We need an automatic RF match box for our plasma sputter tool, about 300 a year. It sits between the 50 ohm generator and the wafer pedestal and has to get the generator's 1,000 W at 13.56 MHz into the plasma while the plasma drifts. The usual load is 2 - j35 ohms. Over all the recipes the resistance runs from 2 to 7 ohms and the reactance from -20 to -35. It should cross its whole range in 3 s or less, and keep the wafer's DC bias off the generator.

Space is tight: 230 mm wide, 120 mm high and 350 mm long, counting everything that sticks out except the cable harness. One person lifts it into place, so keep it under 6 kg. It bolts down with four M5 bolts on 120 x 200 mm. The generator cable ends in an N plug. The chamber takes a push-on coaxial connector with a 25.4 mm barrel, 51 mm above the mounting face and 59.5 mm to the right of the bolt pattern's centre, seen from the chamber. The docking drawing fixes the rest of that face. Our controller is a separate unit with a 24-way, 2 mm pitch connector. It supplies 24 V and wants error signals and positions back. The tool also brings its own sheet cover for the cable end, held by two M3 screws.

The room is 15 to 40 C and there is no cooling water at that spot. RF must go off if someone opens the box, takes it off the chamber, or the cooling fails. Service people should be able to change a failed actuator without opening the RF compartment. I'd like to stay under $2,500 a box in parts and labour.

# The design

**What the load asks of the network**

At 1,000 W the input carries √(1000/50) = 4.5 A at 224 V, or 316 V peak. Into 2 ohms the output carries √(1000/2) = 22 A. That current sizes the coil and the output path.

A capacitor across the line and a coil in series will match loads below 50 ohms. The capacitor must be √(50/R - 1)/(50ω): 1,150 pF for 2 ohms, 580 pF for 7 ohms. The coil must cancel the load, the match's own reactance and the DC block. With a 210 pF block (56 ohms), that is 1.01 uH at 2 - j20 and 1.27 uH at 7 - j35.

**Which parts should move**

Two vacuum variable capacitors would do the job. They typically cost many hundreds of dollars each, which does not fit a $2,500 box. An air capacitor made of sheet blades does fit.

For the series side I weigh a second air capacitor against a variable coil. The capacitor would see about 2 kV and so need gaps near 2 mm. For 210 pF that makes 59 gaps and a stack 177 mm long, with 22 A through a sliding contact. I change the coil instead: copper-faced vanes swing between its turns, eddy currents push the field out, and the inductance falls. The vanes need no leads.

**Keeping the air capacitor short**

One gap of 0.75 mm with about 809 mm² of overlap gives 9.55 pF. Doing all 1,150 pF this way, less some 60 pF of stray, takes 58 rotor blades. I put a fixed 450 pF ceramic in parallel and use only 38. The other 20 would add 70 mm and bring the box to 388 mm, past the 350 allowed.

The 38 rotor and 39 stator blades form 76 gaps, or 726 pF, on top of some 60 pF of stray, which is an estimate. With the ceramic the range is about 510 to 1,240 pF. Even a full reflection puts only 632 V peak on a gap.

The stacks must keep the same pitch. An error of 0.02 mm per spacer adds up to 0.74 mm over 37 spacers, a whole gap. So rotor and stator spacers are cut from the same 2.5 mm sheets, and two nuts centre the rotor stack. The rear frame stands 6.3 mm behind the stator's nuts to leave room for thick sheet.

**A live rotor and its contact**

The stator bolts to the floor through an aluminium bus, so the return is short. The rotor is then live. Its frames are polyetherimide and its spur wheel is acetal, which insulates it from the drive.

Up to 224 V × ω × 790 pF = 15 A must reach the turning shaft. Four beryllium copper fingers press silver-graphite rivets on a silvered copper nut, under 4 A each. A finger 4 mm wide and 0.3 mm thick, pressed in 1.4 mm at 13.5 mm from its root, gives 2 N at 440 MPa.

**Coil and vanes**

The coil has 11.4 turns of 5.5 × 8.5 mm copper bar at 52 mm mean diameter and 14.73 mm pitch. The solenoid formula gives 1.8 uH in free space. Inside the case I estimate 1.36 uH with the vanes out and 0.96 uH with them in.

Between turns there are 9.2 mm of air. A 1.6 mm vane leaves 7.6 mm, shared between its two faces, and the slant takes some of that. The vanes are FR4 with copper on both faces. RF current runs only about 0.02 mm deep, so solid copper would carry no more of it and add mass. Nine of them are bonded into slanted slots in a G10 shaft. A polyetherimide comb sets the pitch of the turns, which are bedded in it with epoxy.

**Blocking the wafer's bias**

A single 210 pF capacitor would carry all 22 A at 1.25 kV, or 28 kvar. Three of 70 pF carry 7.5 A and 9.3 kvar each, inside ratings of 10 A and 15 kvar.

**Two drives outside the RF wall**

Motors, bevel gears and potentiometers sit in front of a 10 mm aluminium plate, outside the RF compartment. A motor in line with its shaft would reach 80 mm forward and make the box 359 mm long. A 2:1 bevel pair lays it across instead, and the drives reach 39 mm. One bracket design serves both drives, one of them upside down.

A 28:52 spur pair turns the rotor 180 degrees for 334 degrees of its drive shaft. That uses nearly all of a 340 degree potentiometer. The vanes swing 60 degrees. Each shaft has an arm that meets a pin at both ends. The motor's clutch slips at 0.15 N m, so an arm sees 0.30 N m, about 23 N at the pin.

**Air, leakage and interlocks**

I expect 90 to 125 W of loss. With no water, two 80 mm fans blow through an earthed screen, across capacitor and coil, and out the far side. At an estimated 40 m³/h, 125 W warms the air by 9 K.

Vent holes are 3.2 mm. Six control wires enter the RF space, each through a feedthrough capacitor. A lid switch and a 65 C thermostat share one loop with a shorting socket, whose plug is fitted to every box. Two spring pins in the docking face serve the second. Its lead comes in each box's kit: two wires from the docking face's socket, round the fan side, to the red plug on the control harness. The way is some 640 mm, so the lead is 750 mm long. Without plug and lead both loops would stay open, and a loop left open tempts someone to bridge it for good. Pins under the lid hold the side panels, so neither comes off before the lid has opened the loop.

**Making 300 a year**

- **Case:** 2 mm 5052 sheet, turret punched, folded (the lid stays flat) and painted. The M4 countersinks are 1.75 mm deep, so 1.5 mm sheet would not hold them.
- **Blades:** over 23,000 a year justify a blanking tool. Tumbling rounds the edges against arcs.
- **Plates, brackets, frames, comb:** milled. At 300 a year moulds for the plastic pieces would not pay.
- **Shafts, posts, nut, rod:** turned. The spur gears are turned and hobbed.
- **Straps, slip spring, screen:** laser cut, then bent where needed. Straps and spring are silver plated.
- **Vanes and sensor board:** from a board house.
- **Bought:** motors, bevel gears, potentiometers, ceramic capacitors, fans, connectors, bushes.

**Order of assembly**

1. Stack rotor and stator, close them between their frames, fit strap, slip spring, contact nut and wheel.
2. Bond vanes and spindle into their shaft.
3. Build the drive plate with jacks, sensor, shafts and both drives.
4. Fit output plate, blocking capacitors, vane support and air capacitor to the base, then the drive plate.
5. Lay the harness, lower in the coil on its comb, and bolt its tails, which stand up toward the spanner.
6. Add the side panels with fans and screen, then the lid and the shorting plug. Set the lid switch and zero the sensor into 50 ohms.

**Check against the brief**

- **1,000 W at 13.56 MHz, room to 40 C:** to be tested. With 90 to 125 W lost, 875 to 910 W reach the plasma; ask the buyer whether that is enough. At match the capacitors are within their current ratings, as are evenly loaded slip contacts (3.8 of 5 A). A full reflection can double that: the generator's cutback must be agreed. The output connector's rating for 22 A must come from its maker. The vanes' hottest place is estimated at 60 K over the air.
- **Load range:** to be tested. It needs 580 to 1,150 pF and 1.01 to 1.27 uH; I estimate 510 to 1,240 pF and 0.96 to 1.36 uH. Straps and connector add to the coil's low end, with only 0.05 uH in hand: work out the whole path before release.
- **3 s travel:** met at rated motor speed, 1.9 s for the capacitor and 2.0 s for the vanes.
- **DC bias blocked:** met by the three series capacitors, rated 7.5 kV against 1.8 kV peak of RF plus the bias.
- **Size:** met, 205 × 104 × 318 mm over screw heads, drives and connector, within 230 × 120 × 350.
- **Mass:** met, 4.8 kg of 6.
- **Bolts, N plug, chamber connector, controller plug, 24 V, cover screws:** met. The chamber connector sits 51 mm up and 59.5 mm right; compare the rest of that face with the docking drawing. The M5 bolts, on 120 × 200 mm, may enter the floor by 8 mm at most.
- **Error signals and positions:** to be tested. The sensor's phase and magnitude outputs and both potentiometers are wired to the controller plug.
- **No water:** met.
- **RF off when opened, undocked or uncooled:** loops provided, with the shorting plug and the lead that close them, at some cost. Where the lead enters the tool's cover, and that the controller cuts RF when either loop opens, must be settled with the buyer. The thermostat's response is to be tested.
- **Actuator change with the box closed:** met. One gear comes off the shaft, then two outside screws free the drive. Its harness ties must be cut and its leads unsoldered, which slows the job.
- **$2,500:** not costed; quotes and labour hours must be added up. The air capacitor, shared bracket, stock gears and lack of moulds serve it.

Weak spots still open: the slip contacts and fans wear, at intervals yet to be worked out, the 3 mm I expect between vanes and coil must be measured on each box, and there is no DC bias pick-off, should the buyer want one.

design.py (build123d, millimetres) builds the pieces and their assembly, and ends with product, the parts list, where each made piece names the folder of its shop programs. Its other words: bodies: what moves as one, the first standing still; joins: how the copies of a body hold; joints: a tree, each at 0 in the pose drawn; stops: copies that meet at the end of a range; couples: gears, screws, belts and cables; order: each copy with the way it comes from, and how far; show: about six seconds of the product at work; part_of: the larger machine; yearly: how many are made in a year; spec: the ratings, loads, sizes and flows of such a product; harnesses: wires and cables with their ends, holds and runs, cut to length. Part 1 of 3:

FILE: design.py
"""Automatic RF match box, 13.56 MHz, 1 kW: shunt air capacitor, series coil tuned by vanes, two servo drives."""
import math

from build123d import *


# Case
WIDTH, LENGTH, HEIGHT = 200, 230, 104
SHEET, BEND_R, FLANGE, RELIEF = 2, 2, 14, 2
BEND = SHEET + BEND_R
SIDE, TOP = WIDTH / 2 - SHEET, HEIGHT - SHEET  # inner faces
REAR = LENGTH - 0.5  # outer face of the rear wall
LID_W, BASE_W, LIP_W = 198, 195, 163
FLANGE_FROM, FOOT_TO = 20, 225.5  # the side panels' flanges along y
EAR_TO = TOP - SHEET - 0.3  # the rear wall under these flanges; bend reliefs at the corners
RETURN, RETURN_FROM, TAB_Z, TAB_W, TAB_Y = 9, 8, 92.5, 10, 222  # the rear wall's returns behind the side panels
EDGE_X, EDGE_YS, LIP_Y, LID_PITCH = 92, (68, 141, 220), 221.5, 50.8
PLATE = 10
EDGE_SCREWS = [(x, y) for x in (EDGE_X, -EDGE_X) for y in EDGE_YS]
LIP_SCREWS = [((k - 1.5) * LID_PITCH, LIP_Y) for k in range(4)]
FRONT_SCREWS = [(-70, PLATE / 2)] + [(x, PLATE / 2) for x, _ in LIP_SCREWS[1:]]  # the first clears the window
SILL_SCREWS = [(x, PLATE / 2) for x in (-70, -25, 50)]
SIDE_SCREWS = [(PLATE / 2, 7.5), (PLATE / 2, TAB_Z), (TAB_Y, TAB_Z)]
SIDE_BOND = (PLATE / 2, 53)
LID_PINS = [(x, 105) for x in (EDGE_X, -EDGE_X)]  # they lock the side panels until the interlocked lid is off
MOUNTS = [(x, y) for x in (-60, 60) for y in (18, 218)]  # M5 nuts in the floor, for bolts that enter 8 at most
SINK, SINK_M4, SINK_RIM = 6, 8, 0.25
CLEAR, WASHER, CLINCH = {2: 2.4, 3: 3.4, 4: 4.5, 5: 5.3}, {3: 0.8, 4: 1}, {3: 4.2, 4: 5.4, 5: 6.4}
PITCH = {2: 0.4, 3: 0.5, 4: 0.7, 8: 1.25, 10: 1, 12: 1}

# Vents: rows of (first centre, count)
VENT_D, VENT_PITCH = 3.2, 4.8
FANS, FAN_Z = (97.5, 180), 47
FAN_S, FAN_T, FAN_P, FAN_FL, FAN_BORE, FAN_HUB, FAN_ARM = 80, 25, 71.5, 4, 76.4, 35, 3  # standard 80 mm frame
SCREEN_T, SCREEN_FROM, SCREEN_TOP = 2.5, 44, 98  # earthed wall between the fans and the live parts
SCREEN_TIES = [(y, SCREEN_TOP - 6) for y in (72, 150)]
FAN_SCREWS = [(y + a * FAN_P / 2, FAN_Z + b * FAN_P / 2) for y in FANS for a in (-1, 1) for b in (-1, 1)]


def vent_rows(u, v, counts):
    return [((u - (n - 1) * VENT_PITCH / 2, v + (k - len(counts) // 2) * VENT_PITCH), n) for k, n in enumerate(counts)]


LID_VENTS = vent_rows(32.6, 21.5, (13, 12, 13)) + vent_rows(54.2, 11.9, (1,))
FAN_VENTS = [row for y in FANS for row in vent_rows(y, FAN_Z, (11, 12, *(15, 16) * 5, 15, 12, 11))]
EXHAUST_VENTS = vent_rows(120, 52, (37, 36) * 7 + (37,))

# Drive plate: places as (x, z)
WINDOW_AT, WINDOW = (-79.5, 93.5), 13
JACK_AT, SOCKET_AT, MONITOR_AT = (5.5, 89.5), (69.5, 83), (-76, 42)
SOCKET_PITCH, MONITOR_PITCH, SOCKET_HOLE, MONITOR_HOLE = 24.4, 12.2, 12, 5
SOCKET_SCREWS = [(SOCKET_AT[0] + s * SOCKET_PITCH / 2, SOCKET_AT[1]) for s in (-1, 1)]
MONITOR_SCREWS = [(MONITOR_AT[0], MONITOR_AT[1] + s * MONITOR_PITCH / 2) for s in (-1, 1)]
EARTH_SCREWS = [(51, 93), (-92.5, 15.5)]  # the second carries no wire
FILTERS, FILTER_PIN = [(33, 97), (41, 97), (29, 89), (37, 89), (70, 9), (79, 9)], 7  # every wire passes the plate through a capacitor
POSTS, POST, POST_L, POST_STUD, POST_HOLE = [(-63, 97), (64, 97)], 9.5, 12.5, 17, 6
SWITCH_PRESSED, SWITCH_SET = 8.6, 1  # its plate slides 1 up or down, and is set with the lid on to 0.55 past the click
SWITCH_AT, SWITCH_PITCH, SWITCH_PLATE = (-79.5, TOP - SWITCH_PRESSED), 9.5, 3
SWITCH_SCREWS = [(SWITCH_AT[0] + s * SWITCH_PITCH / 2, SWITCH_AT[1]) for s in (-1, 1)]
SWITCH_PLATE_SCREW, SWITCH_T = (-92.5, 98), 6.4
LUG, SWITCH_LUG_L, SWITCH_LUGS, SOCKET_LUGS, MOTOR_LUGS = 3, 9.3, (-8, 0.8, 8), (-3, 3), (-10, 10)

# Servo drives: one bracket and gear set, used twice, the tune drive upside down
TUNE_AT, LOAD_AT = (-53, 57), (82, 30)
TUNE_POSE = -135
SHAFT, SHAFT_PLAY, SHAFT_OUT, FLAT, END_PLAY = 6, 0.04, 33, 0.5, 0.1
BUSH_D, BUSH_FLANGE, LONG_BUSH, LONG_BUSH_L, CROSS_PIN = 8, 1, 10, 16, 2
BRACKET_W, BRACKET_H, BRACKET_L, BRACKET_T = 38, 55, 36, 6
MOTOR_FACE, SHELF = -24.5, 31  # the bracket's outer faces, from the shaft
BRACKET_SCREWS = [(MOTOR_FACE + BRACKET_T / 2, z) for z in (-11, 26)]  # from outside, so that a drive comes off the closed box
TIE_HOLES = [(-32.5, z) for z in (-20.5, 20)]  # ties keep wires out of the gears and a pull off the solder lugs
MOTOR_Y, POT_Y = -18, -20.5
MOTOR_OFF, MOTOR_BOSS, MOTOR_SHAFT, MOTOR_RING = 3.5, 10, 4, 27
GEARBOX_D, GEARBOX_L, CAN_D, CAN_END, MOTOR_L = 35, 25, 30, 67, 77  # 14 stay free round the input jack's axis
POT_D, POT_H, POT_PILOT, POT_FLANGE, CLEAT_R, CLEAT_ANGLE, CLEAT_T = 22.2, 12, 19.1, 1.5, 15, 50, 0.8  # 7/8 inch servo mount, pilot 19.05
BEVEL_M, CROWN_TEETH, PINION_TEETH, MITRE_TEETH = 0.6, 40, 20, 20
CROWN_SCREW, PINION_SCREW, MITRE_SCREW = 9.8, 15.3, 9.8  # set screws, from the cones' apex
ARM_HUB, ARM_T, ARM_L, ARM_GAP, STOP_PIN, STOP_DEPTH = 16, 5, 15, 0.5, 3, 7  # the arm, on its shim, also sets the end play

COIL_R, COIL_PITCH, COIL_TURNS, COIL_OFF = 26, 14.73, 11, (39.5, 3)
COIL_T, COIL_W = 5.5, 8.5
COIL_LEAN, COIL_BOLTS, COIL_TIP = 20, (35, 26), 6  # both tails stand up, for the spanner; the first leans away from the input rod
COIL_ANGLE = 360 * COIL_TURNS + 180 - COIL_LEAN
COIL_RISE = COIL_PITCH * COIL_ANGLE / 360
KNOB_D, KNOB_L, STRAP = 25, 24, 1
STRAP_Y = PLATE + KNOB_L
COIL_X, COIL_Y, COIL_Z = TUNE_AT[0] + COIL_OFF[0], STRAP_Y + STRAP + COIL_T / 2, TUNE_AT[1] + COIL_OFF[1]
COIL_END = COIL_Y + COIL_RISE + COIL_T / 2
STANDOFF_D, STANDOFF_L, STANDOFF_STUD, STANDOFF_SINK, STANDOFF_RELIEF = 16, 16, 8, 5, (6.2, 1.5)
COMB_X, COMB_Y, COMB_H, COMB_END, COMB_SLOT, COMB_DEPTH, COMB_SLANT = 8, COIL_Y + COIL_PITCH + 0.9, 24, 8, 6.1, 9.2, 4.7
COMB_SLOTS = [k * COIL_PITCH for k in range(COIL_TURNS)]
COMB_LEGS = [k * COIL_PITCH for k in (0.5, 4.5, 9.5)]
STANDOFF_SCREWS = [(COMB_X, COMB_Y + y) for y in COMB_LEGS]
SHUNT_AT = (2, 18)
VANES, VANE_T, VANE_TILT, VANE_SWING, VANE_FIRST = 9, 1.6, 6.58, 30, 52.8
VANE_YS = [VANE_FIRST + k * COIL_PITCH for k in range(VANES)]
VANE_SHAFT, VANE_WEB, VANE_SLOT, VANE_STEM = 12, 6, 1.8, 13
SICKLE_R, SICKLE_W, SICKLE_FROM, SICKLE_ARC = 35, 32, 76, 54  # its tail stays outside the coil and sheds the heat
SPINDLE_END, SPINDLE_PIN, PIVOT_PLAY = 30, 21, 0.15
SUPPORT_Y, SUPPORT_W, SUPPORT_PITCH, FRAME_T = 177, 26, 16, 10
SUPPORT_SCREWS = [(TUNE_AT[0] + s * SUPPORT_PITCH / 2, SUPPORT_Y + FRAME_T / 2) for s in (-1, 1)]

# Air capacitor, 76 gaps of 0.75: about 60 to 790 pF
SPUR_M, SPUR_TEETH, WHEEL_TEETH, SPUR_ANGLE, BACKLASH, MESH_PLAY = 1, 28, 52, 15.75, 0.1, 0.2
SPUR_HUB, SPUR_HUB_L, SPUR_L, WHEEL_L, WHEEL_Y = 16, 6, 14, 11, 12
SPUR_Y = LONG_BUSH_L + END_PLAY + SPUR_L  # the end of the pinion's hub
CENTRES = SPUR_M * (SPUR_TEETH + WHEEL_TEETH) / 2 + MESH_PLAY
ROTOR_AT = (LOAD_AT[0] - CENTRES * math.cos(math.radians(SPUR_ANGLE)), LOAD_AT[1] + CENTRES * math.sin(math.radians(SPUR_ANGLE)))
ROTOR_H = ROTOR_AT[1] - SHEET  # axis over the floor
ROTOR_SWING = 90
LOAD_SWING = ROTOR_SWING * WHEEL_TEETH / SPUR_TEETH
BLADES, BLADE_T, BLADE_GAP, BLADE_R, BLADE_HUB, BLADE_NOTCH = 38, 1, 0.75, 25, 16, 19
BLADE_SPACER = BLADE_T + 2 * BLADE_GAP  # both stacks are cut from the same sheets, and so keep the same pitch
BLADE_PITCH = BLADE_T + BLADE_SPACER
FRAME_Y, FRAME_W = STRAP_Y + STRAP, 30
BUS_Y, BUS_H, BUS_L, BAR_H = FRAME_Y + FRAME_T, 13, 10, 10
STATOR_YS = [BUS_Y + BUS_L + k * BLADE_PITCH for k in range(BLADES + 1)]
ROTOR_YS = [y + BLADE_PITCH / 2 for y in STATOR_YS[:-1]]
STACK_END, REAR_FRAME_Y, TIE_ROD_Y, TIE_ROD_L, TIE_ROD_HOLE = STATOR_YS[-1] + BLADE_PITCH, 202, 47, 160, 4.1  # room for stacks of thick sheet
TIE_RODS, FRAME_HOLES = [[(s * x, BUS_H / 2 - ROTOR_H) for s in (-1, 1)] for x in (20, 9)]
FRAME_HOLE, STRAP_HOLES, FEET = 3.2, [(-9, -19), (9, -19)], (-14, 0, 14)
BUS_SCREWS = [(ROTOR_AT[0] + x, BUS_Y + BUS_L / 2) for x in FEET] + [(ROTOR_AT[0] + x, REAR_FRAME_Y + FRAME_T / 2) for x in FEET[::2]]
ROTOR_D, JOURNAL, ROTOR_BUSH, ROTOR_SHIM, ROTOR_THREAD, CLIP_GROOVE = 10, 7.95, 10, 0.5, 14, (7.6, 0.9)
NUT_AF, NUT_T, NUT_LAND = 17, 4, 1
# Four fingers, bent FINGER_FREE further than they sit: each gives 1.4 and presses with 2 N.
SPRING_T, SPRING_W, SPRING_H, SPRING_SPAN = 0.3, 50, 26, 34
FINGER_L, FINGER_W, FINGER_OFF, FINGER_ANGLE, FINGER_FREE, RIVET_AT, RIVET_H, RIVET_HOLE = 16, 4, 6.3, 5, 6, 13.5, 0.6, 1.6
SPRING_HOLES = [(x, y) for x in (-21, 21) for y in (-FINGER_OFF, FINGER_OFF)]
NUT_FACE = STRAP_Y - RIVET_AT * math.sin(math.radians(FINGER_ANGLE)) - SPRING_T - RIVET_H
STOP_LEAD = 180 - LOAD_SWING  # from the arm's middle to that of the pin it touches
STOP_R = STOP_PIN / math.sin(math.radians(STOP_LEAD))

# Sensor board, seen from inside with the input jack at its origin
BOARD, BOARD_MID, BOARD_T = (72, 33), (11.5, -4.75), 1.6
BOARD_HOLES = [(16, 7.75), (28.5, -17.25), (-18.5, -17.25)]
BOARD_SCREWS = [(JACK_AT[0] - x, JACK_AT[1] + y) for x, y in BOARD_HOLES]
PICKUP_PINS, SLEEVE_D, SLEEVE_RIM, SLEEVE_L, SLEEVE_FLANGE = [(-3, -6.5), (3, -6.5)], 8.4, 12, 11, 1.5
TRIMMERS = [(JACK_AT[0] - LID_VENTS[1][0][0] - k * VENT_PITCH, 8.6) for k in (2, 4)]  # their screws look up at two of the lid's vent holes
SPACER, PILLAR, PILLAR_STUD, SHIELD_T, SHIELD_END = 8, 8, 5, 1, 38
ROD_D, ROD_AF, ROD_HEAD, ROD_SCREW, JACK_PIN = 6, 8, 6, 2.7, 3
BOARD_Y = PLATE + SPACER
SHIELD_Y = BOARD_Y + BOARD_T + PILLAR
ROD_L = STRAP_Y - BOARD_Y + ROD_HEAD

# Thermostat in the interlock loop, in the air beside the coil
CUTOUT_AT, CUTOUT_PITCH, CUTOUT_PILLAR, CUTOUT_T, CUTOUT_H, CUTOUT_TABS = (-52, 84), 24, 25, 0.6, 20, (-6, 6)
CUTOUT_SCREWS = [(CUTOUT_AT[0], CUTOUT_AT[1] + s * CUTOUT_PITCH / 2) for s in (-1, 1)]

# Output plate, seen from behind with the connector at its origin
OUTPUT_AT, OUTPUT_HOLE = (-59.5, 51), 36
DOCK_LEFT, DOCK_STEP, DOCK_RIGHT, DOCK_H, DOCK_R = -62, 26.5, 38, 54, 6
DOCK_BASE, DOCK_T, RECESS, DOCK_BORE = 16.5, 26.5, 48, 22
SCALLOP, SCALLOP_R, SCALLOP_ANGLE = 10, 20.3, 25
OUT_FLANGE, OUT_FLANGE_T, OUT_PITCH, OUT_L = 32, 5, 24.7, 33  # the flange of the 7-16 series, with holes for M4
OUT_SCREWS = [(a * OUT_PITCH / 2, b * OUT_PITCH / 2) for a in (-1, 1) for b in (-1, 1)]
DOCK_PINS, DOCK_PIN, DOCK_PIN_L = [(-38.5, -4), (-38.5, -12.7)], 4, 10
DOCK_HOLES = [(x, y) for x in (-55, 29) for y in (-20, 20)]
DOCK_SCREWS = [(OUTPUT_AT[0] - x, OUTPUT_AT[1] + y) for x, y in DOCK_HOLES]
DOCK_ROOM, DOCK_ROOM_AT, DOCK_ROOM_DEPTH = (26, 36), (-39, 0), 18  # wiring room
RED_W, RED_T, RED_PITCH, RED_GRIP = 20, 11, 6.35, 11.5
# Three blocking capacitors share the 22 A, between a joggled strap and a bar on the connector's stud
BANK_X, BANK_PITCH, BANK_W, BANK_GAP, BAR_T, JOGGLE_X = 18.5, 27, 16, 8, 2, -2
BANK = [(BANK_X, k * BANK_PITCH) for k in (-1, 0, 1)]
BANK_Y = REAR - SHEET - BANK_GAP - BAR_T - KNOB_L - STRAP  # the strap's front face
JOGGLE, STUD_SEAT = COIL_END - BANK_Y, -DOCK_BASE - SHEET - BANK_GAP

# Harness: where its loose plugs lie, and the way their wires leave
PLUG_AT, PLUG_WAY = (-36, -166, 13), (0.3, 0.95, 0)
GROMMET_AT, GROMMET_WAY = (-15, -113, 27), (0.45, 0.86, 0.22)
RED_AT, RED_WAY = (-57, -66, 3), (0.3, 0.95, 0)
WHITE_AT, WHITE_WAY = (-15, -19, 91), (0.95, -0.3, 0)
TAP_AT, TAP_WAY = (-61, -46, 59), (0.95, 0.3, 0)
TAG_AT, TAG_WAY = (33, -22, 93), (0, 0.9, 0.44)
FAN_PLUG = [81, 50, 60]

X, Y, Z = Vector(1, 0, 0), Vector(0, 1, 0), Vector(0, 0, 1)
UP, DOWN = (Align.CENTER, Align.CENTER, Align.MIN), (Align.CENTER, Align.CENTER, Align.MAX)


def at(point, axis, x_dir=None):
    return Plane(origin=point, x_dir=x_dir, z_dir=axis).location


def on_x(places, x, way):
    return [at((x, y, z), X * way, Y) for y, z in places]


def on_y(places, y, way):
    return [at((x, y, z), Y * way, X * -way) for x, z in places]


def on_z(places, z, way=1):
    return [at((x, y, z), Z * way, X) for x, y in places]


def polar(radius, angle, centre=(0, 0)):
    return centre[0] + radius * math.cos(math.radians(angle)), centre[1] + radius * math.sin(math.radians(angle))


MOTOR_HOLES = [polar(MOTOR_RING / 2, a, (0, -MOTOR_OFF)) for a in (30, 150, 270)]
MOTOR_SCREWS = [(MOTOR_Y + y, z) for y, z in MOTOR_HOLES]
CLEATS = [polar(CLEAT_R, CLEAT_ANGLE + a, (0, POT_Y)) for a in (0, 180)]
DRIVE_SCREWS = [(cx + s * x, cz + s * z) for (cx, cz), s in ((TUNE_AT, -1), (LOAD_AT, 1)) for x, z in BRACKET_SCREWS]
STOP_PINS = [polar(STOP_R, -180 - TUNE_POSE + s * (VANE_SWING + STOP_LEAD), TUNE_AT) for s in (1, -1)] + [polar(STOP_R, 180, LOAD_AT)]
COIL_IN = polar(COIL_BOLTS[0], 90 - COIL_LEAN, polar(COIL_R, -COIL_LEAN, (COIL_X, COIL_Z)))
COIL_OUT = (COIL_X - COIL_R, COIL_Z + COIL_BOLTS[1])
COIL_TAILS = [(Plane((COIL_R, 0, 0)), -1), (Plane(Rot(0, 0, COIL_ANGLE) * Pos(COIL_R, 0, COIL_RISE)), 1)]


def drilled(places, d, depth):
    with Locations(*places):
        Cylinder(d / 2, depth, align=DOWN, mode=Mode.SUBTRACT)


def tapped(places, d, depth):
    drilled(places, d, depth)
    drilled(places, d - PITCH[d], depth + 3 * PITCH[d])


def countersunk(places, depth, d=CLEAR[3], sink=SINK):
    drilled(places, d, depth)
    with Locations(*places):
        Cone(d / 2, sink / 2, (sink - d) / 2, align=DOWN, mode=Mode.SUBTRACT)


def steps(start, *runs, mode=Mode.ADD):
    """Round steps along z, each as (diameter, where it ends)."""
    for d, end in runs:
        with Locations((0, 0, (start + end) / 2)):
            Cylinder(d / 2, abs(end - start), mode=mode)
        start = end


def block(xs, ys, zs, mode=Mode.ADD):
    with Locations(tuple(sum(span) / 2 for span in (xs, ys, zs))):
        Box(*(abs(b - a) for a, b in (xs, ys, zs)), mode=mode)


def flat(d, start, end):
    """The flat for a set screw, toward +x."""
    block((d / 2 - FLAT, d), (-d, d), (start, end), Mode.SUBTRACT)


def vent_holes(rows, mode=Mode.ADD):
    with Locations(*[(u + k * VENT_PITCH, v) for (u, v), n in rows for k in range(n)]):
        Circle(VENT_D / 2, mode=mode)


def rounded(*corners):
    """An outline from corners (x, y, radius)."""
    with BuildSketch(mode=Mode.PRIVATE) as outline:
        Polygon(*[c[:2] for c in corners], align=None)
        for x, y, radius in corners:
            if radius:
                fillet(outline.vertices().sort_by_distance((x, y, 0))[0], radius)
    return outline.sketch


# ---- Case

def make_lid():
    with BuildPart() as lid:
        with BuildSketch():
            Rectangle(LID_W, LENGTH, align=(Align.CENTER, Align.MIN))
            vent_holes(LID_VENTS, Mode.SUBTRACT)
        extrude(amount=SHEET)
        countersunk(on_z(EDGE_SCREWS + LIP_SCREWS + FRONT_SCREWS, SHEET), SHEET)
    return lid.part


def make_base():
    wall, tip, low = REAR - SHEET, REAR - FLANGE, TAB_Z - TAB_W / 2
    with BuildPart() as base:
        with BuildSketch(Plane.YZ):
            add(rounded((0, 0, 0), (REAR, 0, BEND), (REAR, TOP, BEND), (tip, TOP, 0), (tip, TOP - SHEET, 0),
                        (wall, TOP - SHEET, BEND_R), (wall, SHEET, BEND_R), (0, SHEET, 0)))
        extrude(amount=BASE_W / 2)
        block((LIP_W / 2, SIDE), (tip, REAR), (low + TAB_W, TOP), Mode.SUBTRACT)
        block((LIP_W / 2 + RELIEF, SIDE), (wall, REAR), (low, EAR_TO))
        block((SIDE - BEND, SIDE), (FOOT_TO, REAR), (0, TOP), Mode.SUBTRACT)
        with BuildSketch(Plane.XY.offset(RETURN_FROM)):
            add(rounded((SIDE - 2 * BEND, wall, 0), (SIDE - SHEET, wall, BEND_R), (SIDE - SHEET, tip, 0),
                        (SIDE, tip, 0), (SIDE, REAR, BEND), (SIDE - 2 * BEND, REAR, 0)))
        extrude(amount=low + TAB_W - RETURN_FROM)
        block((SIDE - SHEET, SIDE), (tip, REAR - RETURN), (RETURN_FROM, low), Mode.SUBTRACT)
        drilled(on_x([(TAB_Y, TAB_Z)], SIDE, 1), CLINCH[3], SHEET)
        mirror(about=Plane.YZ)
        drilled(on_z(LIP_SCREWS, TOP), CLINCH[3], SHEET)
        drilled(on_z(MOUNTS, SHEET), CLINCH[5], SHEET)
        countersunk(on_z(EDGE_SCREWS + SILL_SCREWS + BUS_SCREWS + SUPPORT_SCREWS, 0, -1), SHEET)
        countersunk(on_z(STANDOFF_SCREWS, 0, -1), SHEET, CLEAR[4], SINK_M4)
        drilled(on_y([OUTPUT_AT], REAR, 1), OUTPUT_HOLE, SHEET)
        drilled(on_y(DOCK_SCREWS, REAR, 1), CLEAR[4], SHEET)
    return base.part


def side_panel(way, vents, fan_screws=()):
    """A channel with its outer face on x = 0, looking toward way."""
    tip, inner = -way * FLANGE, -way * SHEET
    with BuildPart() as panel:
        with BuildSketch(Plane.XZ.offset(-FLANGE_FROM)):
            add(rounded((tip, SHEET, 0), (0, SHEET, BEND), (0, TOP, BEND), (tip, TOP, 0), (tip, TOP - SHEET, 0),
                        (inner, TOP - SHEET, BEND_R), (inner, 2 * SHEET, BEND_R), (tip, 2 * SHEET, 0)))
        extrude(amount=LENGTH - FLANGE_FROM, dir=Y)
        block((inner, 0), (0, FLANGE_FROM - RELIEF), (SHEET, TOP))
        block((inner, 0), (0, FLANGE_FROM), (1.5 * SHEET + BEND, TOP - BEND - SHEET / 2))
        block((tip, 0), (FOOT_TO, LENGTH), (0, SHEET + BEND), Mode.SUBTRACT)
        nuts = [(way * (EDGE_X - WIDTH / 2), y) for y in EDGE_YS]
        drilled(on_z(nuts, TOP) + on_z(nuts, SHEET, -1), CLINCH[3], SHEET)
        drilled(on_z([(nuts[0][0], LID_PINS[0][1])], TOP), CLEAR[5], SHEET)
        countersunk(on_x(SIDE_SCREWS, 0, way), SHEET)
        if fan_screws:
            countersunk(on_x(fan_screws, 0, way), SHEET, CLEAR[4], SINK_M4)
        drilled(on_x([SIDE_BOND], 0, way), CLEAR[3], SHEET)
        with BuildSketch(Plane.YZ):
            vent_holes(vents)
        extrude(amount=inner, mode=Mode.SUBTRACT)
    return panel.part


def make_fan_panel():
    return side_panel(1, FAN_VENTS, FAN_SCREWS)


def make_vent_panel():
    return side_panel(-1, EXHAUST_VENTS)


def make_fan_screen():
    rear, low, high = FANS[-1] + FAN_S / 2, FAN_Z - FAN_S / 2, FAN_Z + FAN_S / 2
    with BuildSketch() as opening:
        Circle(FAN_BORE / 2)
        Circle(FAN_HUB / 2, mode=Mode.SUBTRACT)
        with PolarLocations(0, 2, 0, 180):
            Rectangle(FAN_S, 5, mode=Mode.SUBTRACT)
        fillet(opening.vertices(), 2)
    with BuildPart() as screen:
        with BuildSketch():
            add(rounded((SCREEN_FROM, low, 3), (rear, low, 3), (rear, high, 3), (rear - 10, high, 3), (rear - 10, SCREEN_TOP, 3), (SCREEN_FROM, SCREEN_TOP, 3)))
            with Locations(*[(y, FAN_Z) for y in FANS]):
                add(opening.sketch, mode=Mode.SUBTRACT)
        extrude(amount=SCREEN_T)
        drilled(on_z(FAN_SCREWS, SCREEN_T), 4, SCREEN_T)
        drilled(on_z(SCREEN_TIES, SCREEN_T), CLEAR[4], SCREEN_T)
    return screen.part


def make_drive_plate():
    with BuildPart() as plate:
        with BuildSketch(Plane.XZ):
            with Locations((0, HEIGHT / 2)):
                Rectangle(2 * SIDE, TOP - SHEET)
            with Locations(WINDOW_AT):
                RectangleRounded(WINDOW, WINDOW, 2.5, mode=Mode.SUBTRACT)
        extrude(amount=-PLATE)
        for places, d in (([TUNE_AT], BUSH_D), ([LOAD_AT], LONG_BUSH), ([JACK_AT], 12), ([SOCKET_AT], SOCKET_HOLE), ([MONITOR_AT], MONITOR_HOLE),
                          (STOP_PINS, STOP_PIN), (POSTS, CLEAR[4]), (SOCKET_SCREWS + EARTH_SCREWS + DRIVE_SCREWS, 3), (FILTERS, 4),
                          (BOARD_SCREWS[:1], CLEAR[3]), ([SWITCH_PLATE_SCREW], 3 + 2 * SWITCH_SET)):
            drilled(on_y(places, 0, -1), d, PLATE)
        tapped(on_y(MONITOR_SCREWS, 0, -1), 2, 6)
        tapped(on_y(CUTOUT_SCREWS, PLATE, 1), 3, 6.5)
        countersunk(on_y(BOARD_SCREWS[1:], 0, -1), PLATE)
        countersunk(on_y([SHUNT_AT], 0, -1), PLATE, CLEAR[4], 9)
        rim = SIDE_SCREWS[:2] + [SIDE_BOND]
        tapped(on_z(FRONT_SCREWS, TOP) + on_z(SILL_SCREWS, SHEET, -1) + on_x(rim, SIDE, 1) + on_x(rim, -SIDE, -1), 3, 7.5)
    return plate.part


def make_cover_post():
    with BuildPart() as post:
        Box(POST, POST, POST_L, align=DOWN)
        steps(0, (4, POST_STUD))
        chamfer(post.edges().group_by(Axis.Z)[-1], 0.5)
        drilled([at((0, POST / 2, -POST_HOLE), Y)], 3, POST)
    return post.part


def make_switch_plate():
    with BuildPart() as plate:
        with BuildSketch():
            with Locations((2.5, -0.9)):
                RectangleRounded(40, 17, 1)
            with Locations((POSTS[0][0] - SWITCH_AT[0], POSTS[0][1] - SWITCH_AT[1] - SWITCH_SET + 5)):
                SlotCenterToCenter(10, CLEAR[4], rotation=90, mode=Mode.SUBTRACT)
        extrude(amount=SWITCH_PLATE)
        for places, d in ((SWITCH_SCREWS, 2), ([SWITCH_PLATE_SCREW], 3)):
            drilled(on_z([(x - SWITCH_AT[0], z - SWITCH_AT[1]) for x, z in places], SWITCH_PLATE), d, SWITCH_PLATE)
    return plate.part


def dock_outline(right):
    return rounded(*[(x, s * DOCK_H / 2, DOCK_R) for x, s in ((DOCK_LEFT, -1), (right, -1), (right, 1), (DOCK_LEFT, 1))])


def make_output_plate():
    with BuildPart() as plate:
        extrude(dock_outline(DOCK_RIGHT), DOCK_BASE)
        extrude(dock_outline(DOCK_STEP), DOCK_T)
        steps(0, (DOCK_BORE, DOCK_BASE), (RECESS, DOCK_T), mode=Mode.SUBTRACT)
        drilled(on_z([polar(s * SCALLOP_R, SCALLOP_ANGLE) for s in (1, -1)], DOCK_T), SCALLOP, DOCK_T - DOCK_BASE)
        with BuildSketch():
            with Locations(DOCK_ROOM_AT):
                RectangleRounded(*DOCK_ROOM, 4.5)
        extrude(amount=DOCK_ROOM_DEPTH, mode=Mode.SUBTRACT)
        block((DOCK_LEFT, DOCK_ROOM_AT[0]), (-RED_W / 2, RED_W / 2), (0, RED_T), Mode.SUBTRACT)
        drilled(on_z(DOCK_PINS, DOCK_T), DOCK_PIN, DOCK_T)
        tapped(on_z(OUT_SCREWS, DOCK_BASE) + on_z(DOCK_HOLES, 0, -1), 4, 9.5)
    return plate.part


# ---- Servo drives

def make_drive_bracket():
    with BuildPart() as bracket:
        block((MOTOR_FACE, MOTOR_FACE + BRACKET_T), (-BRACKET_L, 0), (SHELF - BRACKET_H, SHELF))
        block((MOTOR_FACE, MOTOR_FACE + BRACKET_W), (-BRACKET_L, 0), (SHELF - BRACKET_T, SHELF))
        drilled(on_x([(MOTOR_Y, 0)], MOTOR_FACE, -1), MOTOR_BOSS, BRACKET_T)
        drilled(on_x(MOTOR_SCREWS + TIE_HOLES, MOTOR_FACE, -1), CLEAR[3], BRACKET_T)
        drilled(on_z([(0, POT_Y)], SHELF), POT_PILOT, BRACKET_T)
        drilled(on_z(CLEATS, SHELF), 3, BRACKET_T)
        drilled(on_y(BRACKET_SCREWS, 0, 1), CLEAR[3], BRACKET_L)
    return bracket.part


def make_stop_arm():
    with BuildPart() as arm:
        with BuildSketch() as outline:
            Circle(ARM_HUB / 2)
            Rectangle(STOP_PIN, ARM_L, align=(Align.CENTER, Align.MIN))
            fillet(outline.vertices().group_by(Axis.Y)[-2], 2.5)
            Circle(SHAFT / 2, mode=Mode.SUBTRACT)
        extrude(amount=ARM_T)
        drilled([at((ARM_HUB / 2, 0, ARM_T / 2), X)], 3, ARM_HUB / 2)
    return arm.part


def tooth_gap(module, teeth, backlash):
    """One 20 degree involute gap, its pitch point at the origin, open toward +x."""
    radius, pressure = module * teeth / 2, math.radians(20)
    flank = []
    for r in (radius - 1.25 * module, radius, radius + 1.1 * module):
        roll = math.acos(min(1, radius * math.cos(pressure) / r))
        half = (math.pi * module / 2 + backlash) / 2 / radius + math.tan(roll) - roll - math.tan(pressure) + pressure
        flank.append(polar(r, math.degrees(half), (-radius, 0)))
    other = [(x, -y) for x, y in flank]
    with BuildSketch(mode=Mode.PRIVATE) as gap:
        with BuildLine():
            ThreePointArc(*flank)
            ThreePointArc(*other)
            Line(flank[0], other[0])
            Line(flank[2], other[2])
        make_face()
    return gap.face()


HUB_HOLE = at((SPUR_HUB / 2, 0, SPUR_HUB_L / 2), X)


def spur_gear(teeth, length, hole, depth):
    with BuildPart() as gear:
        with BuildSketch(Plane.XY.offset(SPUR_HUB_L)):
            Circle(SPUR_M * (teeth / 2 + 1))
            with PolarLocations(SPUR_M * teeth / 2, teeth, 180 / teeth):
                add(tooth_gap(SPUR_M, teeth, BACKLASH), mode=Mode.SUBTRACT)
        extrude(amount=length - SPUR_HUB_L)
        steps(0, (SPUR_HUB, SPUR_HUB_L))
        Hole(SHAFT / 2)
        drilled([HUB_HOLE], hole, depth)
    return gear.part


def make_spur_pinion():
    return spur_gear(SPUR_TEETH, SPUR_L, 3, SPUR_HUB / 2)


def make_spur_wheel():
    return spur_gear(WHEEL_TEETH, WHEEL_L, CROSS_PIN, SPUR_HUB)


def drive_shaft(end):
    """Steel under every set screw."""
    with BuildPart() as shaft:
        with Locations(Rot(0, 0, 90)):
            steps(-SHAFT_OUT, (SHAFT - SHAFT_PLAY, end))
        chamfer(shaft.edges().filter_by(GeomType.CIRCLE), 0.5)
        flat(SHAFT, -SHAFT_OUT, 0)
    return shaft.part


def make_load_shaft():
    with BuildPart() as shaft:
        add(drive_shaft(SPUR_Y + 1))
        flat(SHAFT, SPUR_Y - SPUR_HUB_L, SPUR_Y + 1)
    return shaft.part


def make_tune_spindle():
    with BuildPart() as spindle:
        add(drive_shaft(SPINDLE_END))
        drilled([at((SHAFT / 2, 0, SPINDLE_PIN), X)], CROSS_PIN, SHAFT)
    return spindle.part


# ---- Inductor

SHOULDER = PLATE + BUSH_FLANGE + END_PLAY
VANE_STEPS = [(VANE_SHAFT, SUPPORT_Y - BUSH_FLANGE - 1), (SHAFT - PIVOT_PLAY, SUPPORT_Y + FRAME_T)]


def vane_seat(y):
    """A vane's middle plane on its shaft, slanted like the winding."""
    return Pos(0, 0, y) * Rot(-VANE_TILT, 0, 0)


def make_vane_shaft():
    with BuildPart() as shaft:
        with Locations(Rot(0, 0, 90)):
            steps(SHOULDER, *VANE_STEPS)
            chamfer(shaft.edges().sort_by(Axis.Z)[-1], 0.5)
            steps(SHOULDER, (SHAFT, SPINDLE_END + 0.5), mode=Mode.SUBTRACT)
        drilled([at((VANE_SHAFT / 2, 0, SPINDLE_PIN), X)], CROSS_PIN, VANE_SHAFT)
        with Locations(*[vane_seat(y) * Pos(s * VANE_WEB, 0, 0) for y in VANE_YS for s in (1, -1)]):
            Box(VANE_WEB, 2 * VANE_SHAFT, VANE_SLOT, mode=Mode.SUBTRACT)
    return shaft.part


def make_vane():
    fork, root, stem, tail = VANE_WEB / 2 + 0.15, VANE_SHAFT / 2 + 0.05, VANE_STEM / 2, SICKLE_FROM + SICKLE_ARC
    heel = polar(SICKLE_W / 2, tail + 105, polar(SICKLE_R, tail))
    with BuildPart() as vane:
        with BuildSketch() as outline:
            add(rounded((stem, -3, 1), (stem - 2, SICKLE_R, 0), (*heel, 0), (-stem, -3, 1), (-fork, -3, 0), (-fork, root, 1.6), (fork, root, 1.6), (fork, -3, 0)))
            with BuildLine(mode=Mode.PRIVATE) as middle:
                CenterArc((0, 0), SICKLE_R, SICKLE_FROM, SICKLE_ARC)
            SlotArc(middle.edge(), SICKLE_W)
            fillet(outline.vertices().sort_by_distance((stem, SICKLE_R - SICKLE_W / 2, 0))[0], 3)
        extrude(amount=VANE_T)
    return vane.part


def make_coil():
    with BuildPart() as coil:
        with BuildLine() as path:
            Helix(COIL_PITCH, COIL_RISE, COIL_R)
        with BuildSketch(Plane((COIL_R, 0, 0), X, Y)):
            Rectangle(COIL_W, COIL_T)
        sweep(path=path.line, is_frenet=True)
        for (tail, way), bolt in zip(COIL_TAILS, COIL_BOLTS):
            with BuildSketch(Plane(tail.origin, tail.x_dir, tail.y_dir)):
                Rectangle(COIL_W, COIL_T)
            extrude(amount=way * (bolt + COIL_TIP))
            drilled([tail.location * Pos(0, way * bolt, COIL_T / 2)], CLEAR[4], COIL_T)
    return coil.part


def make_coil_comb():
    """Sets the pitch and carries every turn; the turns are bedded in its slots with epoxy."""
    with BuildPart() as comb:
        block((-COMB_END, COMB_SLOTS[-1] + COMB_END), (-STANDOFF_D / 2, STANDOFF_D / 2), (0, COMB_H))
        with Locations(*[Pos(x, 0, COMB_H) * Rot(0, 0, -COMB_SLANT) for x in COMB_SLOTS]):
            Box(COMB_SLOT, 2 * STANDOFF_D, COMB_DEPTH, align=DOWN, mode=Mode.SUBTRACT)
        tapped(on_z([(x, 0) for x in COMB_LEGS], 0, -1), 8, STANDOFF_STUD + 2)
    return comb.part


def make_coil_standoff():
    relief, width = STANDOFF_RELIEF
    with BuildPart() as standoff:
        steps(0, (STANDOFF_D, STANDOFF_L), (relief, STANDOFF_L + width), (8, STANDOFF_L + STANDOFF_STUD))
        chamfer([standoff.edges().sort_by(Axis.Z)[k] for k in (0, -1)], 0.5)
        tapped(on_z([(0, 0)], 0, -1), 4, 9.5)
        countersunk(on_z([(0, 0)], 0, -1), 1, 4, STANDOFF_SINK)  # the screw's head must seat in the floor alone
    return standoff.part


def make_vane_support():
    floor = SHEET - TUNE_AT[1]
    with BuildPart() as support:
        extrude(rounded((-SUPPORT_W / 2, floor, 0), (SUPPORT_W / 2, floor, 0), (SUPPORT_W / 2, floor + 14, 10), (6.5, 8, 6),
                        (-6.5, 8, 6), (-SUPPORT_W / 2, floor + 14, 10)), FRAME_T)
        Hole(BUSH_D / 2)
        tapped([at((s * SUPPORT_PITCH / 2, floor, FRAME_T / 2), -Y) for s in (1, -1)], 3, 7.5)
    return support.part


# ---- Capacitor, about the rotor's axis

def feet(xs, thickness):
    return [at((x, -ROTOR_H, thickness / 2), -Y) for x in xs]


def make_stator_bus():
    with BuildPart() as bus:
        block((-BLADE_R, BLADE_R), (-ROTOR_H, BUS_H - ROTOR_H), (0, BUS_L))
        drilled(on_z(TIE_RODS, BUS_L), 4, BUS_L)
        drilled(on_z(FRAME_HOLES, BUS_L), 3, BUS_L)
        tapped(feet(FEET, BUS_L), 3, 7.5)
    return bus.part


def stator_plate(top, thickness):
    low = TIE_RODS[0][1] - BAR_H / 2
    with BuildPart() as plate:
        with BuildSketch() as outline:
            with Locations((0, (low + top) / 2)):
                Rectangle(2 * BLADE_R, top - low)
            Circle(BLADE_NOTCH / 2, mode=Mode.SUBTRACT)
            fillet(outline.vertices(), 1.5)
        extrude(amount=thickness)
        drilled(on_z(TIE_RODS, thickness), TIE_ROD_HOLE, thickness)
    return plate.part


def make_stator_blade():
    return stator_plate(-1, BLADE_T)


def make_stator_spacer():
    return stator_plate(TIE_RODS[0][1] + BAR_H / 2, BLADE_SPACER)


def make_rotor_blade():
    """The flat in its hole clocks it on the shaft."""
    bore = ROTOR_D + 0.1
    with BuildPart() as blade:
        with BuildSketch() as outline:
            Circle(BLADE_R)
            Rectangle(2 * BLADE_R, BLADE_R, align=(Align.CENTER, Align.MIN), mode=Mode.SUBTRACT)
            Circle(BLADE_HUB / 2)
            fillet(outline.vertices(), 1.5)
            Circle(bore / 2, mode=Mode.SUBTRACT)
            with Locations((bore / 2, 0)):
                Rectangle(2 * FLAT, bore / 2)
        extrude(amount=BLADE_T)
    return blade.part


def make_rotor_spacer():
    return sleeve(ROTOR_D + 0.1, 0, (BLADE_HUB, BLADE_SPACER))


# The stack lies between two nuts, which also centre it in the stator; shim and circlip locate the shaft in the front frame.
ROTOR_STEPS = [(SHAFT - SHAFT_PLAY, WHEEL_Y + WHEEL_L), (JOURNAL, BUS_Y + BUSH_FLANGE + ROTOR_SHIM),
               (ROTOR_D, REAR_FRAME_Y - 6), (JOURNAL, REAR_FRAME_Y + FRAME_T)]
ROTOR_FLAT, CLIP_Y = (ROTOR_YS[0] - 2, ROTOR_STEPS[2][1]), FRAME_Y - CLIP_GROOVE[1]


def make_rotor_shaft():
    with BuildPart() as shaft:
        with Locations(Rot(0, 0, 90)):
            steps(WHEEL_Y, ROTOR_STEPS[0], (JOURNAL, CLIP_Y), (CLIP_GROOVE[0], FRAME_Y), *ROTOR_STEPS[1:])
        chamfer([shaft.edges().sort_by(Axis.Z)[k] for k in (0, -1)], 0.5)
        flat(ROTOR_D, *ROTOR_FLAT)
        drilled([at((SHAFT / 2, 0, WHEEL_Y + SPUR_HUB_L / 2), X)], CROSS_PIN, SHAFT)
    return shaft.part


def make_front_frame():
    with BuildPart() as frame:
        extrude(rounded((-FRAME_W / 2, -ROTOR_H, 1), (FRAME_W / 2, -ROTOR_H, 1), (FRAME_W / 2, 13, 5), (-FRAME_W / 2, 13, 5)), FRAME_T)
        Hole(ROTOR_BUSH / 2)
        drilled(on_z(FRAME_HOLES, FRAME_T), FRAME_HOLE, FRAME_T)
        drilled(on_z(STRAP_HOLES, FRAME_T), 3, FRAME_T)
    return frame.part


def make_rear_frame():
    """Shaft and tie rods slide in it as they warm."""
    half = [(BLADE_R, -ROTOR_H, 1), (BLADE_R, BUS_H - ROTOR_H, 5), (8, 11, 8)]
    with BuildPart() as frame:
        extrude(rounded(*half, *[(-x, y, r) for x, y, r in reversed(half)]), FRAME_T)
        Hole(ROTOR_BUSH / 2)
        drilled(on_z(TIE_RODS, FRAME_T), TIE_ROD_HOLE, FRAME_T)
        tapped(feet(FEET[::2], FRAME_T), 3, 7.5)
    return frame.part


def make_contact_nut():
    """The contacts run on its turned face, under contact grease."""
    with BuildPart() as nut:
        with BuildSketch(Plane.XY.offset(NUT_LAND)):
            RegularPolygon(NUT_AF / 2, 6, major_radius=False)
        extrude(amount=NUT_T - NUT_LAND)
        steps(0, (NUT_AF - 0.2, NUT_LAND))
        chamfer(nut.edges().sort_by(Axis.Z)[0], 0.2)
        Hole(4)
    return nut.part


def fingers(angle):
    return [Rot(0, 0, turn) * Pos(-SPRING_SPAN / 2, s * FINGER_OFF) * Rot(0, -angle, 0) for turn in (0, 180) for s in (1, -1)]


def make_slip_spring(angle=FINGER_ANGLE):
    with BuildPart() as spring:
        with BuildSketch():
            RectangleRounded(SPRING_W, SPRING_H, 2)
            Rectangle(SPRING_SPAN + 2, 2 * FINGER_OFF + FINGER_W + 2, mode=Mode.SUBTRACT)
            with Locations(*fingers(0)):
                Rectangle(1, FINGER_W, align=(Align.MAX, Align.CENTER))
        extrude(amount=SPRING_T)
        with Locations(*fingers(angle)):
            Box(FINGER_L, FINGER_W, SPRING_T, align=(Align.MIN, Align.CENTER, Align.MIN))
        drilled([finger * Pos(RIVET_AT, 0, SPRING_T) for finger in fingers(angle)], RIVET_HOLE, SPRING_T)
        drilled(on_z(SPRING_HOLES, SPRING_T), CLEAR[3], SPRING_T)
    return spring.part


# ---- Conductors and sensor; each lap is clamped metal to metal

def make_input_strap():
    """Joins input rod, coil, slip spring and shunt capacitor; the rotor's axis is its origin."""
    jack, shunt, coil = [(x - ROTOR_AT[0], z - ROTOR_AT[1]) for x, z in (JACK_AT, SHUNT_AT, COIL_IN)]
    side, seat, foot, left, top, under = SPRING_W / 2 + 1, SPRING_H / 2 + 1, STRAP_HOLES[0][1] - 5, jack[0] - 6, jack[1] + 6, coil[1] - 8
    with BuildPart() as strap:
        extrude(rounded((left, top, 5), (left, under, 5), (coil[0] + 7, under, 3), (coil[0] + 7, seat, 3), (-side, seat, 3), (-side, -4, 5),
                        (shunt[0] - 7, shunt[1] + 6, 5), (shunt[0] - 7, shunt[1] - 7, 5), (shunt[0] + 7, shunt[1] - 7, 5), (-side, foot, 5),
                        (FRAME_W / 2, foot, 5), (side, -seat, 3), (side, seat, 3), (12, seat, 5), (-5, top, 5)), STRAP)
        for places, d in (([(0, 0)], 16), (SPRING_HOLES, CLINCH[3]), ([coil], CLINCH[4]), (STRAP_HOLES + [jack], CLEAR[3]), ([shunt], CLEAR[4])):
            drilled(on_z(places, STRAP), d, STRAP)
    return strap.part


def output_outline(stretch=0):
    """The output strap from behind; its blank is longer by stretch."""
    x, y, half = OUTPUT_AT[0] - COIL_OUT[0] - stretch, COIL_OUT[1] - OUTPUT_AT[1], BANK_W / 2
    with BuildSketch() as outline:
        add(rounded((BANK_X - half, -BANK_PITCH - half, 7), (BANK_X + half, -BANK_PITCH - half, 7), (BANK_X + half, y + 7, 14),
                    (x - 7, y + 7, 6), (x - 7, y - 7, 6), (BANK_X - half, y - 7, 5)))
        with Locations(*BANK):
            Circle(CLEAR[4] / 2, mode=Mode.SUBTRACT)
        with Locations((x, y)):
            Circle(CLINCH[4] / 2, mode=Mode.SUBTRACT)
    return outline.sketch


def make_output_strap():
    web, far = JOGGLE_X - STRAP, 40
    with BuildPart() as strap:
        with BuildSketch(Plane.XZ):
            add(rounded((far, 0, 0), (far, STRAP, 0), (JOGGLE_X, STRAP, STRAP), (JOGGLE_X, JOGGLE + STRAP, 2 * STRAP),
                        (-far, JOGGLE + STRAP, 0), (-far, JOGGLE, 0), (web, JOGGLE, STRAP), (web, 0, 2 * STRAP)))
        extrude(amount=HEIGHT / 2, both=True)
        extrude(output_outline(), KNOB_L, mode=Mode.INTERSECT)
    return strap.part


def make_output_bar():
    edge = BANK_W / 2
    half = [(BANK_X + edge, BANK_PITCH + edge, 7), (BANK_X - edge, BANK_PITCH + edge, 7), (BANK_X - edge, 11, 5), (-edge, 6, 6)]
    with BuildPart() as bar:
        extrude(rounded(*half, *[(x, -y, r) for x, y, r in reversed(half)]), BAR_T)
        drilled(on_z(BANK + [(0, 0)], BAR_T), CLEAR[4], BAR_T)
    return bar.part


ROD_HOLE = at((0, ROD_AF / 2, ROD_SCREW), Y)


def make_input_rod():
    """Its head lies under the board, and a set screw holds it on the jack's pin."""
    with BuildPart() as rod:
        with BuildSketch():
            RegularPolygon(ROD_AF / 2, 6, major_radius=False)
        extrude(amount=ROD_HEAD)
        steps(ROD_HEAD, (ROD_D, ROD_L))
        chamfer(rod.edges().sort_by(Axis.Z)[-1], 0.5)
        drilled(on_z([(0, 0)], 0, -1), JACK_PIN + 0.1, ROD_HEAD - 0.5)
        drilled([ROD_HOLE], 3, ROD_AF / 2)
        tapped(on_z([(0, 0)], ROD_L), 3, 7.5)
    return rod.part


def make_pickup_sleeve():
    """Centres the pickup coil and keeps it off the live rod and its pad."""
    with BuildPart() as bush:
        add(sleeve(ROD_D + 0.1, 0, (SLEEVE_RIM, SLEEVE_FLANGE), (SLEEVE_D, SLEEVE_L)))
        countersunk(on_z([(0, 0)], 0, -1), 1, ROD_D + 0.1, ROD_D + 2)  # over the solder
    return bush.part


def sensor_plate(thickness, line_hole, *holes):
    with BuildPart() as plate:
        with BuildSketch():
            with Locations(BOARD_MID):
                Rectangle(*BOARD)
            Circle(line_hole / 2, mode=Mode.SUBTRACT)
        extrude(amount=thickness)
        for places, d in holes:
            drilled(on_z(places, thickness), d, thickness)
    return plate.part


def make_sensor_board():
    return sensor_plate(BOARD_T, ROD_D + 0.2, (BOARD_HOLES, 3.2), (PICKUP_PINS, 0.9))


def make_sensor_shield():
    """It ends short of the monitor lead's socket."""
    with BuildPart() as shield:
        add(sensor_plate(SHIELD_T, ROD_D + 8, (BOARD_HOLES, CLEAR[3])))
        split(bisect_by=Plane.YZ.offset(SHIELD_END), keep=Keep.BOTTOM)
    return shield.part


# ---- Labels, without their print

LABEL_T = 0.1


def label(outline):
    with BuildPart() as film:
        extrude(outline, LABEL_T)
    return film.part


def make_hazard_label():
    return label(rounded((-28, 0, 2.5), (28, 0, 2.5), (0, 48.5, 2.5)))


def make_part_label():
    return label(RectangleRounded(50.8, 28, 1))


def make_warning_label():
    return label(RectangleRounded(32, 88, 3))


# ---- Bought units

def bevel_gear(teeth, mate, face, bore, hub, end, screw):
    """A stock straight bevel gear, its cone's apex at the origin and its hub toward +z."""
    cone = math.atan2(teeth, mate)
    along, across = Vector(math.sin(cone), 0, math.cos(cone)), Vector(math.cos(cone), 0, -math.sin(cone))
    heel = along * BEVEL_M * math.hypot(teeth, mate) / 2
    toe = 1 - face / heel.length
    tip, root = heel + across * BEVEL_M, heel - across * 1.8 * BEVEL_M
    gap = tooth_gap(BEVEL_M, teeth / math.cos(cone), 0.06)
    cutter = loft([Plane(heel * k, across, along) * scale(gap, k, about=(0, 0, 0)) for k in (toe - 0.05, 1.05)])
    with BuildPart() as gear:
        with BuildSketch(Plane.XZ):
            Polygon((bore / 2, root.Z * toe), *[(p.X, p.Z) for p in (root * toe, tip * toe, tip, root)],
                    (hub / 2, root.Z), (hub / 2, end), (bore / 2, end), align=None)
        revolve()
        with PolarLocations(0, teeth):
            add(cutter, mode=Mode.SUBTRACT)
        drilled([at((hub / 2, 0, screw), X)], 3, hub / 2)
    return gear.part


def make_gear_motor():
    with BuildPart() as motor:
        with Locations((0, -MOTOR_OFF)):
            steps(0, (GEARBOX_D, -GEARBOX_L), (CAN_D + 3, -GEARBOX_L - 3), (CAN_D, -CAN_END))
        steps(0, (MOTOR_BOSS - 0.05, 3))
        steps(3, (MOTOR_SHAFT, -8), mode=Mode.SUBTRACT)
        drilled(on_z(MOTOR_HOLES, 0), 3, 6)
    return motor.part


def make_motor_cap():
    with BuildPart() as cap:
        with Locations((0, -MOTOR_OFF)):
            steps(-CAN_END, (CAN_D, -MOTOR_L), (10, -MOTOR_L - 2))
            for x in MOTOR_LUGS:
                block((x - 0.25, x + 0.25), (-1.5, 1.5), (-MOTOR_L, -MOTOR_L - LUG))
    return cap.part


def make_motor_shaft():
    with BuildPart() as shaft:
        steps(-7.9, (MOTOR_SHAFT - SHAFT_PLAY, 15.5))
        flat(MOTOR_SHAFT, 5, 15.5)
    return shaft.part


POT_LUGS = [polar(6.5, a) for a in (60, 0, 300)]  # turned away from the shorting socket


def make_potentiometer():
    with BuildPart() as pot:
        steps(-1.5, (POT_PILOT - 0.05, 0), (POT_D, POT_FLANGE), (POT_D - 2.5, 3), (POT_D, POT_H))
        fillet(pot.edges().sort_by(Axis.Z)[-1], 0.8)
        steps(-1.5, (SHAFT, 8), mode=Mode.SUBTRACT)
        with Locations(*POT_LUGS):
            steps(POT_H, (3, POT_H + 0.8), (1.5, POT_H + LUG))
    return pot.part


def make_pot_shaft():
    with BuildPart() as shaft:
        steps(5 - SHELF, (SHAFT - SHAFT_PLAY, 7.9))
        flat(SHAFT, 5 - SHELF, 15 - SHELF)
    return shaft.part


def make_servo_cleat():
    """Its flat passes the potentiometer; turned round, its rim is screwed down on the flange."""
    captive = screw("ISO7045", 3, 8)
    with BuildPart() as cleat:
        steps(0.2 - POT_FLANGE, (7, 0), (9, CLEAT_T))
        block((3.6, 4.5), (-4.5, 4.5), (0, CLEAT_T), Mode.SUBTRACT)
        add(Pos(0, 0, CLEAT_T) * captive)
    return cleat.part


def flanged_bush(bore, outside, flange):
    with BuildPart() as bush:
        steps(-9, (outside, 0), (flange, BUSH_FLANGE))
        chamfer(bush.edges().sort_by(Axis.Z)[0], 0.3)
        Hole(bore / 2)
    return bush.part


def spring_pin(d):
    with BuildPart() as pin:
        steps(0, (d, -12))
        chamfer(pin.edges().filter_by(GeomType.CIRCLE), 0.2)
        Hole(0.3 * d)
        block((-0.18, 0.18), (0, d), (0, -12), Mode.SUBTRACT)
    return pin.part

def make_circlip():
    with BuildPart() as clip:
        with BuildSketch():
            Circle(5.2)
            Rectangle(6.6, 6.2, align=(Align.CENTER, Align.MAX))
            Circle(CLIP_GROOVE[0] / 2, mode=Mode.SUBTRACT)
            Rectangle(1.8, 7, align=(Align.CENTER, Align.MAX), mode=Mode.SUBTRACT)
        extrude(amount=CLIP_GROOVE[1] - END_PLAY)
    return clip.part


def make_contact_rivet():
    """As headed over behind its finger."""
    with BuildPart() as rivet:
        steps(-0.4, (2.2, 0), (RIVET_HOLE, SPRING_T), (3, SPRING_T + RIVET_H + 1))
        with Locations((0, 0, SPRING_T + RIVET_H - 6)):
            Sphere(6, mode=Mode.INTERSECT)
    return rivet.part


def make_feedthrough():
    with BuildPart() as capacitor:
        with BuildSketch():
            RegularPolygon(2.5, 6, major_radius=False)
        extrude(amount=3)
        steps(-PLATE - LUG, (1, -7), (4, 0), (1, FILTER_PIN))
    return capacitor.part


def make_thermostat():
    with BuildPart() as thermostat:
        with BuildSketch():
            SlotCenterToCenter(CUTOUT_PITCH, 8, rotation=90)
        extrude(amount=CUTOUT_T)
        steps(0, (17, 2), (15, 11))
        for x in CUTOUT_TABS:
            block((x - 0.4, x + 0.4), (-3.15, 3.15), (11, CUTOUT_H))
        drilled(on_z([(0, s * CUTOUT_PITCH / 2) for s in (1, -1)], CUTOUT_T), CLEAR[3], CUTOUT_T)
    return thermostat.part


def make_fan_frame():
    with BuildPart() as frame:
        with BuildSketch(Plane.XY, Plane.XY.offset(FAN_T - FAN_FL)):
            RectangleRounded(FAN_S, FAN_S, 3.6)
        extrude(amount=FAN_FL)
        steps(0, (FAN_S - 0.4, FAN_T))
        Hole(FAN_BORE / 2)
        steps(0, (FAN_HUB, FAN_ARM))
        with PolarLocations(0, 2, 0, 180):
            Box(FAN_BORE + 1, 4.2, FAN_ARM, align=UP)
        with GridLocations(FAN_P, FAN_P, 2, 2):
            Cylinder(4, FAN_T, align=UP)  # closed corners bear the through screws
            Hole(4.3 / 2)
    return frame.part


def make_fan_rotor():
    low, high, tip = FAN_ARM + 0.4, FAN_T - 0.5, FAN_BORE / 2 - 1.1
    with BuildPart() as blade:
        for r, lean in ((FAN_HUB / 2 - 4, 48), (tip + 2, 28)):
            half = 9 / math.sin(math.radians(lean))
            with BuildSketch(Plane((r, 0, (low + high) / 2), (0, *polar(1, lean)), X)):
                Rectangle(1.7 * half, 1)
        loft()
        steps(low, (2 * tip, high), mode=Mode.INTERSECT)
    with BuildPart() as rotor:
        steps(low, (FAN_HUB, high))
        with PolarLocations(0, 7):
            add(blade.part)
    return rotor.part


def make_pickup_coil():
    with BuildPart() as pickup:
        steps(0, (17, 6))
        Hole(4.25)
        fillet(pickup.edges().group_by(Axis.Z)[-1], 1)
        with Locations(*PICKUP_PINS):
            steps(-SLEEVE_FLANGE - 3, (0.7, 0))
    return pickup.part


def make_doorknob():
    with BuildPart() as capacitor:
        steps(0, (10, 3), (KNOB_D, KNOB_L - 3), (10, KNOB_L))
        fillet(capacitor.edges().filter_by(GeomType.CIRCLE).group_by(SortBy.RADIUS)[-1], 2)
        drilled(on_z([(0, 0)], 0, -1) + on_z([(0, 0)], KNOB_L), 4, 8)
    return capacitor.part
